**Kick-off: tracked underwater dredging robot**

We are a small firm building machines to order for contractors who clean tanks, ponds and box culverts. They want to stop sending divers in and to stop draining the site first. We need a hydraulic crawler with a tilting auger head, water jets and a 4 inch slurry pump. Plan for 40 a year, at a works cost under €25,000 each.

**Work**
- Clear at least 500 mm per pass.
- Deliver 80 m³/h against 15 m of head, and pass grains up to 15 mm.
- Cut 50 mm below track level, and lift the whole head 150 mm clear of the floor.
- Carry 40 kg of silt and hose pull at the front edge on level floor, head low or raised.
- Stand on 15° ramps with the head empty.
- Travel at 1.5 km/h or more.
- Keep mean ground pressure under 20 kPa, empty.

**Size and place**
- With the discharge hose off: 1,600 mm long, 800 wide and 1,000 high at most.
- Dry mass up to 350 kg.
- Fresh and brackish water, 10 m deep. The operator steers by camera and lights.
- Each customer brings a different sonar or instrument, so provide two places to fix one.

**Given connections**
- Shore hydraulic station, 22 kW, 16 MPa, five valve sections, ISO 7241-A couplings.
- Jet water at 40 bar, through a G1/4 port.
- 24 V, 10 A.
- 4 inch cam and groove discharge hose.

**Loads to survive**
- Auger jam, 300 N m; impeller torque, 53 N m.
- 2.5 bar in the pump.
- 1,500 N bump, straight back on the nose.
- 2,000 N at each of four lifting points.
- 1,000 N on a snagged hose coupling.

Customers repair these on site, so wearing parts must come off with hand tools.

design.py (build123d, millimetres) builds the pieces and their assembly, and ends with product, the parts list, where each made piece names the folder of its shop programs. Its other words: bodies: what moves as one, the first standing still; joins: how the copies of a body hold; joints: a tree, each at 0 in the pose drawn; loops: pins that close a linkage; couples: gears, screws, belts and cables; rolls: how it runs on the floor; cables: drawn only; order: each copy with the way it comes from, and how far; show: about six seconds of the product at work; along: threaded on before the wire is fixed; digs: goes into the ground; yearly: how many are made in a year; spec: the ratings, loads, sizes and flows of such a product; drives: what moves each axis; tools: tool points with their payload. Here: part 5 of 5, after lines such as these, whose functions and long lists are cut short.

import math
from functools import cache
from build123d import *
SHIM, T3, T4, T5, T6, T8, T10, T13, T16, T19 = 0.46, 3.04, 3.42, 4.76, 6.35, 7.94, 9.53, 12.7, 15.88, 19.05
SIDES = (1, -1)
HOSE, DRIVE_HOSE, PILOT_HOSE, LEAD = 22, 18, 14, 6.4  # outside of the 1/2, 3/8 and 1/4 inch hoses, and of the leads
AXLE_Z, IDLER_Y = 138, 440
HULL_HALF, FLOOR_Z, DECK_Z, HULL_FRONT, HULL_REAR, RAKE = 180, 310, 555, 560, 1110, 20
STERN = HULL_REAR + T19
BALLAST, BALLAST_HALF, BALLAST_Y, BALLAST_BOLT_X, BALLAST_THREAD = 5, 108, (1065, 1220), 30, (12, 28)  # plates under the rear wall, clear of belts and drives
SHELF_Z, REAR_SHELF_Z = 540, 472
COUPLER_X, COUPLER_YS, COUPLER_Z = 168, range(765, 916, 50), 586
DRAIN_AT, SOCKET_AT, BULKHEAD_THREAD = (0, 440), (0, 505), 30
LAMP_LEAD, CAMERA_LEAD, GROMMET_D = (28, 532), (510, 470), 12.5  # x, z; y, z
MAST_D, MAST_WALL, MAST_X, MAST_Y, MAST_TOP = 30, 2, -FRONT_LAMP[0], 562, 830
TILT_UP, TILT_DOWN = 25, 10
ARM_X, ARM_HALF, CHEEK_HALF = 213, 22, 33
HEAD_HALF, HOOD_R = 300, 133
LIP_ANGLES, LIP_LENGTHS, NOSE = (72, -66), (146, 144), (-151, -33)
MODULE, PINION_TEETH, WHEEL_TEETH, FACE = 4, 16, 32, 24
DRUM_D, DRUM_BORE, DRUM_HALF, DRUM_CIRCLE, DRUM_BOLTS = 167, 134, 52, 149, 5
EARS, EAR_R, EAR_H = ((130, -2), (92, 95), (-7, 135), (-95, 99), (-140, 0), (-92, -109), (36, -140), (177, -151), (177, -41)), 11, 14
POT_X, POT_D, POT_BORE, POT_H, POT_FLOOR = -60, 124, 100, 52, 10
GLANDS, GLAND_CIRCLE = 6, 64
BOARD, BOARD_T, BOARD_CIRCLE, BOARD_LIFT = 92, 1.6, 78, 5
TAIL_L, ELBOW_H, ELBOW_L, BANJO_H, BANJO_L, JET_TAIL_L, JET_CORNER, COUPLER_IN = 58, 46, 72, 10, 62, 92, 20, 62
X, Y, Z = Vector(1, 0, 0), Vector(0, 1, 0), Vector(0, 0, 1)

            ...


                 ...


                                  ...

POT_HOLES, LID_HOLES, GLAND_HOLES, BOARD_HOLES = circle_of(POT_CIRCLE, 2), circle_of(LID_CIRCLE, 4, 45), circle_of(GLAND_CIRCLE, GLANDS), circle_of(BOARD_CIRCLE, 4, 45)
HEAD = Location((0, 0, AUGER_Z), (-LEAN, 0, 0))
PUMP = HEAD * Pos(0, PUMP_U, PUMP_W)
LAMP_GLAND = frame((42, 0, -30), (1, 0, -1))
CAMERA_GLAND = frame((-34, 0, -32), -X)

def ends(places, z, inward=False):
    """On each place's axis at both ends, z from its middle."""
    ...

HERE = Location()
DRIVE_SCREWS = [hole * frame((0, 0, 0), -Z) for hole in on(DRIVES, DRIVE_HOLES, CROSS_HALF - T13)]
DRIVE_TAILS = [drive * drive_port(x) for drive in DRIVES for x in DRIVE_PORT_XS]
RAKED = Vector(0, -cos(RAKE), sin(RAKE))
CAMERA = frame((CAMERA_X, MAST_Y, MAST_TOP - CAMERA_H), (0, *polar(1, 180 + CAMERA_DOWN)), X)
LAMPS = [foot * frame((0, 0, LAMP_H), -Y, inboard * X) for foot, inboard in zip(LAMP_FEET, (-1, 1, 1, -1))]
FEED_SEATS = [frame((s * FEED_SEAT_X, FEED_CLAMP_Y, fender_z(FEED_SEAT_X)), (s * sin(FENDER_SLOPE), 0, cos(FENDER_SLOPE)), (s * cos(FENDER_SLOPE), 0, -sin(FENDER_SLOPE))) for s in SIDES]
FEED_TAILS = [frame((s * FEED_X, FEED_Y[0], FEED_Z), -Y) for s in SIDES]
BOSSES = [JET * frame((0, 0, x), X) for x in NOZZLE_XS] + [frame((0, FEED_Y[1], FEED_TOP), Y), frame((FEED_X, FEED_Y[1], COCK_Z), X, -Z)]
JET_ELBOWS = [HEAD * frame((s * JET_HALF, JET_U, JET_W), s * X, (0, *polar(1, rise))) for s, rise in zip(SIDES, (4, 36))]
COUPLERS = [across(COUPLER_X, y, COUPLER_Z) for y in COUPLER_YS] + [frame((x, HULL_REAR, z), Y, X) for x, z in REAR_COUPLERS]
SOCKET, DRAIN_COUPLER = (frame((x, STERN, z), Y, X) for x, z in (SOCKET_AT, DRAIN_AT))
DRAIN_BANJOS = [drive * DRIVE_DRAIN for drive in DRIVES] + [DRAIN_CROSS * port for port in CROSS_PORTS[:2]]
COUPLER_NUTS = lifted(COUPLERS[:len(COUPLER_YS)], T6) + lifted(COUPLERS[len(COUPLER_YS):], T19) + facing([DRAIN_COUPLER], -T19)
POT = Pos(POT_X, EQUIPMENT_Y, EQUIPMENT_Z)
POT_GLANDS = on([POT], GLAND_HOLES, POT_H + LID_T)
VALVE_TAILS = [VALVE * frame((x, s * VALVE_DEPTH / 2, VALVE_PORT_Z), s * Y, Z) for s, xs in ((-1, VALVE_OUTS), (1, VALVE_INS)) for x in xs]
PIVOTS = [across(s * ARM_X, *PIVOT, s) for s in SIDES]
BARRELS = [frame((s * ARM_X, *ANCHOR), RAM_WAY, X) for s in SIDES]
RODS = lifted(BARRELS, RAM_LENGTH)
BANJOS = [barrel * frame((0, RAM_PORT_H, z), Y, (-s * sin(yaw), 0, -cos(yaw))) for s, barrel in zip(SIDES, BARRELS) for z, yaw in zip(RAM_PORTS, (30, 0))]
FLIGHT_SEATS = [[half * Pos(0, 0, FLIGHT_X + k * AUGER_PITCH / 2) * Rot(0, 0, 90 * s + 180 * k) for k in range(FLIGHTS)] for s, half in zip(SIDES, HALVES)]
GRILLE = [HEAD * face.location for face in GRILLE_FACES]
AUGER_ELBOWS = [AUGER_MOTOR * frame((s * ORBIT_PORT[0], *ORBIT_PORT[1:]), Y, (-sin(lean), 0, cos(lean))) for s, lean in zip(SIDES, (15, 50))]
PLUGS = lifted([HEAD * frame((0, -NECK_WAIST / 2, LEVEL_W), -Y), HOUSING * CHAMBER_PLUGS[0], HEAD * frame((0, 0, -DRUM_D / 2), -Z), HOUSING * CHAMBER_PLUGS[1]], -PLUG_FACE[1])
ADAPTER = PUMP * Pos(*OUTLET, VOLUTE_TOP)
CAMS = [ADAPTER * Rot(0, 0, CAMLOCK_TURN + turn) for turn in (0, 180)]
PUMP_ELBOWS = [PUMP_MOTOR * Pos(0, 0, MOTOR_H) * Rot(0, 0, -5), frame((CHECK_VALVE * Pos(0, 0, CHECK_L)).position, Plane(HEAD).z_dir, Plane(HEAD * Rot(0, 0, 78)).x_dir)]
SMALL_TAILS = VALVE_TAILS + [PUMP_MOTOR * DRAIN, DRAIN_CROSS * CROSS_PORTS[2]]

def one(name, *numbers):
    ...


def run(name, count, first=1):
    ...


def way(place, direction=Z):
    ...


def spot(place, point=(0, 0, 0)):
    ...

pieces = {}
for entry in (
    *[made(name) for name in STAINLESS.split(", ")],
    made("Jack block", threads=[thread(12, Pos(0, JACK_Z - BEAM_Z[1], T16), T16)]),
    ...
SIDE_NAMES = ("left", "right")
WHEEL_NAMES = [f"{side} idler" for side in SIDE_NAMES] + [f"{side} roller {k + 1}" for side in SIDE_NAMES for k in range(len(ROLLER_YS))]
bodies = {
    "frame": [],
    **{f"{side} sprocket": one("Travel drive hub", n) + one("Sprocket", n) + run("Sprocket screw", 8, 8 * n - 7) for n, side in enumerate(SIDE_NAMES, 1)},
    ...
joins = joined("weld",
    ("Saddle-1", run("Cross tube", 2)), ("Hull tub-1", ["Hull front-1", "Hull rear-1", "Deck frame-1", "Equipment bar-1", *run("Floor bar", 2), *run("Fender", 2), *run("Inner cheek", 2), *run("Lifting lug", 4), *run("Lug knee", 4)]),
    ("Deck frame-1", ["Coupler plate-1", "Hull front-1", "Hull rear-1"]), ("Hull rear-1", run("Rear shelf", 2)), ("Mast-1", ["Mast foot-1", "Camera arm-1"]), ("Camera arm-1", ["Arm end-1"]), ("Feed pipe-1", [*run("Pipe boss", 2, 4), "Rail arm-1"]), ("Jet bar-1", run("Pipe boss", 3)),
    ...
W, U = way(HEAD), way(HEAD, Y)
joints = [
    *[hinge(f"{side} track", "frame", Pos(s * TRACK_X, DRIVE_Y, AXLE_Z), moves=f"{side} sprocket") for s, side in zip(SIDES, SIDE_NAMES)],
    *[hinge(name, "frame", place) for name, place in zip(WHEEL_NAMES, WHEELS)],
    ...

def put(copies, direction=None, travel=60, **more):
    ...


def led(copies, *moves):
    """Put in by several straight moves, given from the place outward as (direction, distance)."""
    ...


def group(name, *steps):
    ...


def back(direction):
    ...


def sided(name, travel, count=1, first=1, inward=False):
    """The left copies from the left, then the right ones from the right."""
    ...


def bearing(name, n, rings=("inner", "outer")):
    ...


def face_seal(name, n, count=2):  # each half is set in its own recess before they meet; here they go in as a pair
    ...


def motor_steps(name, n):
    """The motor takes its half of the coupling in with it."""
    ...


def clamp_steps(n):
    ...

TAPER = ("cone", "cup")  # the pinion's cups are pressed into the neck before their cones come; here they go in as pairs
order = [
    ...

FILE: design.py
    *[step for n, (side, out) in enumerate(zip(SIDE_NAMES, (X, -X)), 1) for step in (
        group(f"{side} fork", put(one("Fork bridge", n)), put(one("Fork plate", n), out), put(one("Inner fork plate", n), -out)),
        put([f"@{side} fork"], -Y, 170), put(run("Fork shim", 2, 2 * n - 1), -Y, 280),
        *[step for j, s in enumerate(SIDES) for step in (put(one("Fork washer", 4 * n - 3 + j, 4 * n - 1 + j), s * X, 20), put(one("Fork bolt", 4 * n - 3 + j, 4 * n - 1 + j), s * X, 40))],
        put([f"@{side} idler"], -Y, 220), put(run("Axle shim", 2, 2 * n - 1), -Y, 120), put(one("Axle bolt", 2 * n - 1), X, 30), put(one("Axle bolt", 2 * n), -X, 30),
        group(f"{side} jack", put(one("Jack bolt", n)), put(one("Jack nut", n), -Y)), put([f"@{side} jack"], Y, 70))],
    *[step for n, s in enumerate(SIDES, 1) for step in (
        put([f"Travel drive case-{n}", f"Travel drive hub-{n}"], s * X, 260), *[led([f"Drive screw-{k}" for k, place in enumerate(DRIVE_SCREWS, 1) if s * place.position.X > 0 < up * (place.position.Z - AXLE_Z)], (-s * X, 28), (up * Z, 45), (Y, 220)) for up in SIDES],
        put(one("Sprocket", n), s * X, 100), put(run("Sprocket screw", 8, 8 * n - 7), s * X, 90))],
    put(run("Drive hose tail", 4), way(DRIVE_TAILS[0]), 20), *sided("Banjo", 20, first=5, inward=True),
    *sided("Track belt", 260),  # with the forks drawn back, then jacked forward and clamped
    put(["Left guard-1"], X), put(["Right guard-1"], -X), *sided("Guard bolt", 20, 4),

    group("hull", put(["Hull tub-1"]), put(run("Floor bar", 2) + ["Equipment bar-1"], Z, 260), put(["Hull front-1"], -Y), put(["Hull rear-1"], Y), put(["Deck frame-1"], Z), put(["Coupler plate-1"], Z), led(run("Coupler gusset", 2), (-X, 50), (Z, 120)), put(run("Rear shelf", 2), Y),
          *sided("Fender", 60), put(run("Fender end", 2), -Y), put(run("Fender end", 2, 3), Y), put(run("Inner cheek", 2), -Y, 150), put(run("Outer cheek", 2), -Y, 150), put(run("Lug gusset", 8), Z, 80), put(run("Lifting lug", 4), Z), put(run("Lug knee", 4), -Z, 120), put(run("Lamp shelf", 2), Z), put(run("Clamp base", 2), Z)),
    put(["@hull"], Z, 100), put(run("Hull bolt", 4), Z, 300), put(run("Hull nut", 4), -Z, 30),
    *[put(one("Ballast plate", n), Y, 180) for n in range(1, BALLAST + 1)], put(run("Ballast bolt", 2), -Z, 125),
    put(run("Eye bolt", 2), Z, 30), put(run("Eye washer", 2), -Z, 25), put(run("Eye nut", 2), -Z, 25),
    put(["Hull anode-1"], Y), put(run("Hull anode screw", 2), Y, 50), led(["Hull anode-2"], (-Y, 100), (Z, 260)), led(run("Hull anode screw", 2, 3), (-Y, 100), (Z, 260)),
    group("junction", put(["Junction pot-1"]), put(run("Board spacer", 4), Z), put(["Junction board-1"], Z), put(run("Board screw", 4), Z),
          group("lid", put(["Junction lid-1"]), put(["Spigot ring-1"], -Z, 20), put(run("Gland", GLANDS), Z, 20)), put(["@lid"], Z, 30), put(run("Lid screw", 4), Z, 30)),
    put(["@junction"], Z, 280), put(run("Pot screw", 2), Z, 280),
    group("valve", put(["Tilt valve-1"]), *[put(one("Small hose tail", n), way(tail), 20) for n, tail in enumerate(VALVE_TAILS, 1)]), put(["@valve"], Z, 280), put(run("Valve screw", 2), Z, 280),
    put(["Drain coupler-1"], Y, 80), led(one("Coupler nut", len(COUPLER_NUTS)), (-Y, 100), (Z, 160)),
    led(["Drain cross-1"], (-Y, 100), (Z, 160)), *[led(one("Banjo", n), (s * X, 20), (-Y, 100), (Z, 200)) for n, s in enumerate(SIDES, 7)], led(["Small hose tail-8"], (-Y, 100), (Z, 160)),
    *[step for n, (copy, place) in list(enumerate(zip(run("Oil coupler", 4) + run("Tilt coupler", 2) + run("Travel coupler", 4), COUPLERS), 1))[::-1]
      for step in (led([copy], (back(way(place)), 150), (Z, 160)), put(one("Coupler nut", n), way(place), 70))],
    put(["Wet socket-1"], Y, 40), led(["Socket nut-1"], (-Y, 100), (Z, 100)), put(run("Grommet", 2), Y, 30), put(["Mast grommet-2"], X, 20), put(["Front trim-1"], RAKED, 20), put(["Floor trim-1"], Z, 20),

    group("head frame", put(["Hood-1"]), *sided("End plate", 40), put(run("Grille rail", 2), back(U)), put(run("Grille tab", 2), back(U)), put(["Pedestal-1"], W), put(["Pedestal plate-1"], W),
          put(["Throat floor-1"], U), *sided("Throat side", 40), *sided("Anode stud", 20), put(["Pump deck-1"], U, 100),
          *[step for n, (side, s) in enumerate(zip(SIDE_NAMES, SIDES), 1) for step in (
              group(f"{side} arm", put(one("Inner arm plate", n)), put(one("Arm web", n), s * X), put(one("Outer arm plate", n), s * X), put(one("Pivot boss", n), s * X)), put([f"@{side} arm"], Vector(U) + Vector(W), 200))]),
    group("output", put(["Output shaft-1"]), put(["Wheel key-1"], U, 20), put(["Wheel key-2"], back(U), 20), put(["Bevel wheel-1"], X, 80), *sided("Output bearing cone", 60)),
    group("gearbox", put(["Gear drum-1"]), put(["@output"], X, 160), put(["Oil plug-3"], back(W), 20), put(run("Drum dowel", 2), W, 20), put(["Mesh shim-1"], W, 20),
          put(["Disc anode-3"], back(U), 20), put(["Drum anode screw-1"], back(U), 30),
          *[step for n, (side, s) in enumerate(zip(SIDE_NAMES, SIDES), 1) for step in (
              group(f"{side} cover", put(one("Gear cover", n)), put(one("Cover ring", n), -s * X, 20), put(one("Cup shim", n), -s * X, 40), put(one("Output bearing cup", n), -s * X, 40)), put([f"@{side} cover"], s * X),
              put(run("Cover screw", DRUM_BOLTS, DRUM_BOLTS * (n - 1) + 1), s * X, 40), put(face_seal("Output seal", n), s * X, 40), put(one("Output collar", n), s * X, 40))]),
    group("neck", put(["Gear neck-1"]), put(bearing("Pinion bearing", 2, TAPER), W, 130), put(["Pinion spacer-1"], back(W), 100), put(bearing("Pinion bearing", 1, TAPER), back(W), 30),
          group("pinion shaft", put(["Pinion shaft-1"]), put(["Coupling key-1"], X, 20), put(["Auger coupling hub-1"], W), put(["Coupling screw-1"], -X, 30)), put(["@pinion shaft"], W, 240),
          *sided("Pinion key", 40), put(["Bevel pinion-1"], back(W), 50), put(["Pinion washer-1"], back(W), 20), put(["Pinion bolt-1"], back(W), 30), put(["Neck ring-1"], back(W), 70)),
    *[step for n, (side, s) in enumerate(zip(SIDE_NAMES, SIDES), 1) for step in (
        group(f"{side} auger", put(one("Auger tube", n)), put(one("Auger hub", n), -s * X), put(one("Auger disc", n), s * X), *[put(one(f"{side.title()} flight", k + 1), way(seat, s * Y), 120) for k, seat in enumerate(FLIGHT_SEATS[n - 1])],
              put(one("Auger buffer", n), -s * X, 20)),
        group(f"{side} shaft", put(one("Auger shaft", n)), *[put(copies, s * X, 50) for copies in (one("Seal sleeve", n), face_seal("Cap seal", n), one("End housing", n), bearing("Ball bearing", n), one("Auger circlip", n))]))],
    group("rotor", put(["Pump shaft-1"]), put(bearing("Thrust bearing", 1), back(W), 140), put(bearing("Top bearing", 1), W, 80), put(["Bearing retainer-1"], W), put(["Coupling key-2"], X, 20), put(["Pump coupling hub-1"], W), put(["Coupling screw-3"], -X, 30)),
    group("back wall", put(["Seal plate-1"]), put(["Housing ring-1"], back(W), 20), put(["Chamber ring-1"], W, 20)),
    group("pump", put(["Bearing housing-1"]), put(["Pump oil seal-1"], back(W), 40), *[put(one("Oil plug", n), way(PLUGS[n - 1]), 45) for n in (2, 4)], put(["@rotor"], W, 250),
          put(["@back wall"], back(W), 90), put(["Face seal seat-1", "Face seal head-1"], back(W), 90), put(["Impeller key-1"], X, 20),
          put(["Volute-1"], back(W), 90), *[led(one("Housing screw", n), (W, 30), (way(PUMP, (*p, 0)), 40), (W, 160)) for n, p in enumerate(circle_of(2, 4), 1)],
          put(["Impeller-1"], back(W), 70), put(["Hub washer-1"], back(W), 30), put(["Hub bolt-1"], back(W), 40),
          put(["Lantern ring-1"], W, 100), put(["Lantern-1"], W, 100), put(run("Lantern screw", 4), W, 90), put(["Face ring-1"], W, 20), group("adapter", put(["Outlet adapter-1"]), put(["Spigot ring-2"], back(W), 20)), put(["@adapter"], W, 40), put(run("Adapter screw", 6), W, 80)),
    group("jet bar", put(["Jet bar-1"]), put(run("Pipe boss", 3), way(BOSSES[0]), 20), put(run("Nozzle", 3), way(BOSSES[0]), 20), *sided("Jet elbow", 30)),
    group("head", put(["@head frame"]), *[put(one("Pivot bush", n), way(place), 30) for n, place in enumerate(ends(PIVOTS, 0), 1)],
          put(["@gearbox"], back(U), 280), put(["Flange dowel-1"], W, 20), put(["@neck"], W, 260), put(run("Tie bolt", 4), W, 200), put(run("Flange screw", 4), W, 40), put(["Oil plug-1"], back(U), 100), put(["Pilot ring-1"], W, 20),
          *[step for n, (side, s) in enumerate(zip(SIDE_NAMES, SIDES), 1) for step in (
              put([f"@{side} auger"], way(HEAD, (0, *polar(1, 192))), 280), put([f"@{side} shaft"], s * X, 280), put(one("Cap ring", n), s * X, 20), put(one("Bearing cap", n), s * X, 20), put(run("Bearing cap screw", 4, 4 * n - 3), s * X, 30),
              put(run("Cap plug", 2, 2 * n - 1), s * X, 20), put(one("Disc anode", n), s * X, 30), put(one("Anode nut", n), s * X, 30))],
          put(["Wear plate-1"], W, 250), put(["Volute gasket-1"], W, 250), put(run("Gasket stop", len(EARS)), W, 250), put(["@pump"], W, 250), put(run("Volute screw", len(EARS)), W, 100),
          *motor_steps("Auger", 1), led(["Auger motor bolt-1"], (W, 32), (X, 30)), led(["Auger motor bolt-2"], (W, 32), (-X, 30)), put(["Hose elbow-2"], U, 16), put(["Hose elbow-1"], U, 16),
          *motor_steps("Pump", 2), put(run("Pump motor screw", 4), W, 160), put(["Port elbow-1"], back(U), 20), put(["Check valve-1"], W, 20), put(run("Hose elbow", 2, 3), W, 20), put(["Small hose tail-7"], -X, 20),
          group("coupler", put(["Camlock coupler-1"]), put(["Camlock gasket-1"], back(W))), put(["@coupler"], W, 80),
          *[step for n, cam in enumerate(CAMS, 1) for step in (led(one("Cam arm", n), (way(cam, X), 22), (W, 160)), led(one("Cam pin", n), (way(cam, (2 * n - 3) * Y), 28), (W, 160)))],
          put(["Grille-1"], back(U)), put(run("Grille screw", 8), way(GRILLE[0]), 20), put(run("Grille screw", 6, 9), way(GRILLE[1]), 20)),
    put(["@head"], -Y, 300), put(run("Pivot shim", 2), -Z, 80), *sided("Pivot pin", 80), *sided("Pin washer", 20, inward=True), *sided("Pin bolt", 25, inward=True),
    *[step for n, (side, s) in enumerate(zip(SIDE_NAMES, SIDES), 1) for step in (
        group(f"{side} cylinder", put([f"Cylinder barrel-{n}", f"Cylinder rod-{n}", f"Cylinder eye-{n}"]), put(run("Banjo", 2, 2 * n - 1), way(BARRELS[0], Y), 20)),
        put([f"@{side} cylinder"], Z, 80), put(run("Anchor spacer", 2, 2 * n - 1), Z, 60))],
    *sided("Pivot pin", 80, first=3), *sided("Rod pin", 70), *sided("Pin washer", 20, first=3, inward=True), *sided("Pin bolt", 25, first=3, inward=True), *sided("Pin washer", 20, first=5, inward=True), *sided("Pin bolt", 25, first=5, inward=True),
    put(one("Pipe clamp", 6, 8), W), put(["@jet bar"], W), *clamp_steps(3), *clamp_steps(4),

    group("feed pipe", put(["Feed pipe-1"]), put(["Pipe boss-4"], Y, 20), put(["Pipe boss-5"], X, 20), put(["Rail arm-1"], -Y, 40), put(["Water plug-1"], Y, 20), put(["Drain cock-1", "Cock lever-1"], X, 20), put(run("Pipe tail", 2), -Y, 30)),
    put(["@feed pipe"], Z, 200),
    *[step for n, seat in enumerate(FEED_SEATS, 1) for step in (led(one("Pipe clamp", 2 * n), (Y, 45), (way(seat, -Z), 12), (way(seat, X), 80)), *clamp_steps(n))],
    put(run("Lamp bracket", 4), Z), put(run("Bracket screw", 8), Z, 110),
    *[step for n, lamp in enumerate(LAMPS, 1) for step in (put([f"Lamp housing-{n}", f"Lamp reflector-{n}", *run("Lamp lens", 7, 7 * n - 6)], Z, 150), put(one("Lamp bolt", 2 * n - 1), way(lamp, X), 20), put(one("Lamp bolt", 2 * n), way(lamp, -X), 20))],
    group("mast", put(["Mast foot-1"]), put(["Mast-1"], Z), put(["Camera arm-1"], Z), put(["Arm end-1"], X, 20)), group("mast and grommet", put(["@mast"]), put(["Foot grommet-1"], -Z, 20)), put(["@mast and grommet"], Z), *[led(one("Mast bolt", n, n + 2), (Z, 30), (s * Y, 40)) for n, s in enumerate(SIDES, 1)], put(["Mast grommet-1"], Z, 20),
    put(run("Arm strip", 2), -Y, 20), put(run("Strip screw", 4), -Y, 30), put(run("Strip nut", 4), Y, 50),
    put(["Camera bracket-1"], -Z, 30), put(run("Camera screw", 2), -Z, 80), put(["Camera-1"], Y, 100), *sided("Camera bolt", 20),
]


def mouth(body, place, point, reach, direction=Z):
    """Where a line leaves its fitting, and the first corner straight ahead of it."""
    at = (place * Pos(point)).position
    return body, at, at + Vector(way(place, direction)) * reach


def stretch(d, start, *corners, end, flex=-1):
    """A run whose corners are rounded as widely as their legs allow. Round corner number flex it hangs free from one body to the other."""
    path = [start[1], start[2], *map(Vector, corners), end[2], end[1]]
    legs = [b - a for a, b in zip(path, path[1:])]
    turns = [0, *[tan(a.get_angle(b) / 2) for a, b in zip(legs, legs[1:])], 0]
    radii = [leg.length / (a + b + 1e-9) for leg, a, b in zip(legs, turns, turns[1:])]
    points = [(start[0], path[0], legs[0])]
    for k, corner in enumerate(path[1:-1]):
        cut = min(radii[k:k + 2]) * turns[k + 1]
        for leg, side in ((legs[k], -1), (legs[k + 1], 1)) * (k != flex):
            at = corner + leg.normalized() * cut * side
            if min((at - points[-1][1]).length, (at - path[-1]).length) > 2:
                points.append((start[0] if k < flex else end[0], at, leg))
    points.append((end[0], path[-1], legs[-1]))
    return {"d": d, "finish": "black rubber", "through": [[body, spot(Pos(at)), way(HERE, heading.normalized())] for body, at, heading in points]}


def spliced(*runs):
    return {**runs[0], "through": [point for part in runs for point in part["through"]]}


def gate(at, heading, reach):
    """A place in the frame that a lead passes straight."""
    return "frame", Vector(at), Vector(at) + heading * reach


def from_elbow(place, reach): return mouth("head", place, (ELBOW_L, 0, ELBOW_H), reach, X)
def from_banjo(k, reach): return mouth(f"{SIDE_NAMES[k // 2]} barrel", BANJOS[k], (BANJO_L, 0, BANJO_H), reach, X)
def from_drain(k, reach): return mouth("frame", DRAIN_BANJOS[k], (BANJO_L, 0, BANJO_H), reach, X)
def from_tail(place, reach, body="frame"): return mouth(body, place, (0, 0, TAIL_L), reach)
def from_coupler(k, reach): return mouth("frame", COUPLERS[k], (0, 0, -COUPLER_IN), reach, -Z)
def on_head(x, u, w): return (HEAD * Pos(x, u, w)).position


def lead(k, *runs):
    """The last run ends at gland k; the lead goes on to the socket under it."""
    return spliced(*runs, {"through": [["frame", spot(POT * Pos(*GLAND_HOLES[k], POT_FLOOR + BOARD_LIFT + 8)), [0, 0, -1]]]})


def from_gland(k, reach=24): return mouth("frame", POT_GLANDS[k], (0, 0, 22), reach)
def from_lamp(k, reach): return mouth("frame", LAMPS[k] * LAMP_GLAND, (0, 0, 0), reach)


# Oil, 16 MPa from five valve sections on shore; the stop button there drops the pump's contactor and centres every spool.
#   Pump motor 55 L/min: couplers 2 (pressure) and 1 (return, by the check valve's side).
#   Auger motor 20 L/min, relieved at 14.5 MPa: couplers 3 and 4.
#   Cylinders 4 L/min, relieved at 10 MPa, through the tilt valve, which holds the head: coupler 5 feeds both rod ends and lifts, 6 feeds both cap ends and lowers.
#   Travel drives 12 L/min each, relieved at 12 MPa: couplers 7 and 8 (right), 9 and 10 (left); their counterbalance valves hold the tracks.
#   The cases of the pump motor and both travel drives drain through the cross and the drain coupler, by a 3/4 inch line straight to the tank.
# Jet water, 4 MPa from shore: water plug, feed pipe, two hoses, jet bar, three nozzles.
# 24 V rail, 1.4 A from a 10 A supply in the shore cabinet: wet socket, J1, 2 A fuse F1 and surge diode D1 on the junction board.
#   J2 to J5 feed the four lamps, 0.3 A each, through their own 0.5 A fuses F2 to F5.
# 12 V rail, 1 A from converter U1, behind its own 0.5 A fuse F6: J6 feeds the camera, 0.35 A; its video pair goes back through J6 and J1.
cables = [
    stretch(HOSE, from_elbow(PUMP_ELBOWS[1], 50), (72, 670, 790), (80, 690, 470), (-50, COUPLER_YS[0], 440), (-60, COUPLER_YS[0], COUPLER_Z), end=from_coupler(0, 60), flex=1),
    stretch(HOSE, from_elbow(PUMP_ELBOWS[0], 77), (124, 384, 560), (105, 430, 380), (105, 600, 400), (145, 720, 400), (-45, 840, 415), (-45, COUPLER_YS[1], COUPLER_Z), end=from_coupler(1, 60), flex=1),
    stretch(HOSE, from_elbow(AUGER_ELBOWS[0], 90), on_head(120, 228, 440), (48, 400, 375), (50, 590, 385), (-110, 690, 450), (-110, COUPLER_YS[2], 445), end=from_coupler(2, 216), flex=2),
    stretch(HOSE, from_elbow(AUGER_ELBOWS[1], 70), on_head(-112, 255, 395), (-65, 400, 380), (-75, 590, 385), (-135, 700, 480), (-150, COUPLER_YS[3], 440), end=from_coupler(3, 216), flex=2),
    *[stretch(PILOT_HOSE, from_tail(VALVE_TAILS[4 + k], 50), end=from_coupler(4 + k, 70)) for k in (0, 1)],
    stretch(PILOT_HOSE, from_banjo(0, 42), (145, 420, 520), (130, 440, 400), (130, 515, 380), end=from_tail(VALVE_TAILS[3], 50), flex=1),
    stretch(PILOT_HOSE, from_banjo(2, 42), (-145, 430, 495), (-135, 455, 375), (-130, 565, 380), (5, 590, 360), (70, 625, 395), end=from_tail(VALVE_TAILS[2], 50), flex=1),
    *[stretch(PILOT_HOSE, from_banjo(2 * k + 1, 20), (s * 165, 280, 522), (s * 150, 390, 370), (s * 110, 550, 355), end=from_tail(VALVE_TAILS[1 - k], 50), flex=1) for k, s in enumerate(SIDES)],
    stretch(PILOT_HOSE, from_tail(SMALL_TAILS[-2], 50, "head"), (-130, 395, 495), (-95, 420, 405), (-105, 580, 412), (-160, 680, 400), (-160, 900, 370), (-40, 935, 385), end=from_tail(SMALL_TAILS[-1], 25), flex=1),
    *[stretch(PILOT_HOSE, from_drain(k, 26), end=from_drain(k + 2, 40)) for k in (0, 1)],
    *[stretch(DRIVE_HOSE, from_tail(tail, 30), end=from_coupler(k, 68)) for tail, k in zip(DRIVE_TAILS, (8, 9, 7, 6))],
    stretch(HOSE, mouth("head", JET_ELBOWS[0], (JET_TAIL_L, 0, JET_CORNER), 60, X), (302, 265, 640), end=from_tail(FEED_TAILS[0], 35), flex=1),
    stretch(HOSE, mouth("head", JET_ELBOWS[1], (JET_TAIL_L, 0, JET_CORNER), 50, X), (-318, 250, 680), end=from_tail(FEED_TAILS[1], 35), flex=1),
    lead(0, stretch(LEAD, mouth("frame", SOCKET, (0, 0, -BULKHEAD_THREAD), 40, -Z), (0, 900, 500), (0, 830, 450), end=from_gland(0, 40))),
    *[lead(gland, stretch(LEAD, from_lamp(k, 50), (s * 150, 510, 570), (s * 165, 450, 450), (s * 121, 480, 417), (s * 122, 560, 424), *more, end=from_gland(gland, 30)))
      for k, (s, gland, more) in enumerate(((1, 5, [(40, 700, 430)]), (-1, 4, [(-125, 620, 440), (-60, 690, 490), (-76, 720, 440)])))],
    *[lead(gland, stretch(LEAD, from_lamp(k, 28), (s * 60, 1165, 600), (s * LAMP_LEAD[0], 1200, 585), end=gate((s * LAMP_LEAD[0], STERN + 4, LAMP_LEAD[1]), Y, 50)),
           stretch(LEAD, gate((s * LAMP_LEAD[0], HULL_REAR - 6, LAMP_LEAD[1]), -Y, 30), (s * 157, 1055, LAMP_LEAD[1]), (s * 155, 950, 405), (x, 900, 405), end=from_gland(gland, 26))) for k, (s, gland, x) in enumerate(((1, 1, 20), (-1, 2, -100)), 2)],
    lead(3, stretch(LEAD, mouth("frame", CAMERA * CAMERA_GLAND, (0, 0, 0), 30), (-165, 610, 880), end=gate((MAST_X, MAST_Y, MAST_TOP + 8), Z, 42)),
         stretch(LEAD, gate((MAST_X, MAST_Y, SHELF_Z - T6), -Z, 30), end=gate((CHEEK_HALF - ARM_X - T5 - 3, *CAMERA_LEAD), -X, 26)),
         stretch(LEAD, gate((CHEEK_HALF - ARM_X + 3, *CAMERA_LEAD), X, 28), (-125, 465, 420), (-140, 595, 410), (-160, 765, 425), end=from_gland(3))),
]

product = {
    "name": "Tracked underwater dredging robot",
    "yearly": 40,
    "pieces": pieces,
    "bodies": bodies,
    "joins": joins,
    "joints": joints,
    "loops": [{"between": [f"{side} rod", "head"], "at": spot(place), "axis": [1, 0, 0]} for side, place in zip(SIDE_NAMES, RODS)],
    "couples": [
        {"follows": "pinion", "drive": "auger", "ratio": -WHEEL_TEETH / PINION_TEETH, "between": ["Bevel pinion-1", "Bevel wheel-1"]},
        *[{"follows": f"{side} idler", "drive": f"{side} track", "between": [f"Idler disc-{n}", f"Sprocket-{n}"], "belt": f"Track belt-{n}"} for n, side in enumerate(SIDE_NAMES, 1)],
        *[{"follows": name, "drive": f"{SIDE_NAMES[k // 3]} track", "between": [f"Roller-{k + 1}", f"Sprocket-{k // 3 + 1}"], "belt": f"Track belt-{k // 3 + 1}"} for k, name in enumerate(WHEEL_NAMES[2:])],
    ],
    "drives": [
        *[{"joint": f"{side} track", "by": [f"Travel drive case-{n}", f"Travel drive hub-{n}"], "rated": 250, "peak": 400, "speed": 276, "brake": True} for n, side in enumerate(SIDE_NAMES, 1)],
        {"joint": "tilt", "by": ["Cylinder barrel-1", "Cylinder rod-1"], "rated": 2500, "peak": 3000, "speed": 9, "brake": True},
        {"joint": "auger", "by": ["Auger motor-1", "Auger motor shaft-1"], "rated": 200, "peak": 300, "speed": 720},
        {"joint": "impeller", "by": ["Pump motor-1", "Pump motor shaft-1"], "rated": 45, "peak": 53, "speed": 13800},
    ],
    "rolls": {"along": [0, -1, 0], "wheels": [[f"{side} track", f"Sprocket-{n}"] for n, side in enumerate(SIDE_NAMES, 1)]},  # the sprockets roll on the belts' lower runs
    "digs": ["Hood-1", "End plate-1", "End plate-2", "Grille-1"],
    "cables": cables,
    "order": order,
    "tools": [{"on": "Hood-1", "at": spot(HEAD, (0, *NOSE)), "payload_kg": 40}],  # a hood full of silt, and the pull of the discharge hose
    "show": [
        {"light": True, "move": {"tilt": TILT_UP}, "seconds": 1.2},
        {"move": {"roll": 350}, "seconds": 1.2},
        {"move": {"tilt": -2, "auger": 540, "impeller": 2160}, "seconds": 1.2},
        {"move": {"roll": 700, "auger": 1800, "impeller": 7200}, "seconds": 2.4, "steady": True},
    ],
    "spec": {
        "grams": 324000,
        "volts": 24, "watts": 32, "ip": 68,  # lamps, camera and junction pot; the hull floods
        "mates": [["Pipe boss-4", "G1/4"]],
        "loads": [{"joint": "auger", "newton_metres": 300}, {"joint": "impeller", "newton_metres": 53}, {"in": "Volute-1", "bar": 2.5}, {"in": "Feed pipe-1", "bar": 40}, {"in": "Jet bar-1", "bar": 40},
                  {"on": "Grille-1", "newtons": 1500, "way": [0, 1, 0], "at": spot(HEAD, (0, *NOSE))}, *[{"on": copy, "newtons": 2000, "way": [0, 0, 1]} for copy in one("Lifting lug", 1, 3) + run("Eye bolt", 2)],
                  {"on": "Oil coupler-2", "newtons": 1000, "way": [0, 0, -1], "at": spot(COUPLERS[1], (0, 0, 65))}],
        "flows": [{"of": "water", "bar": 2.5, "in": spot(HEAD, (0, HOOD_R + 20, 0)), "out": spot(ADAPTER, (0, 0, 160)), "bore": 20}],
    },
}
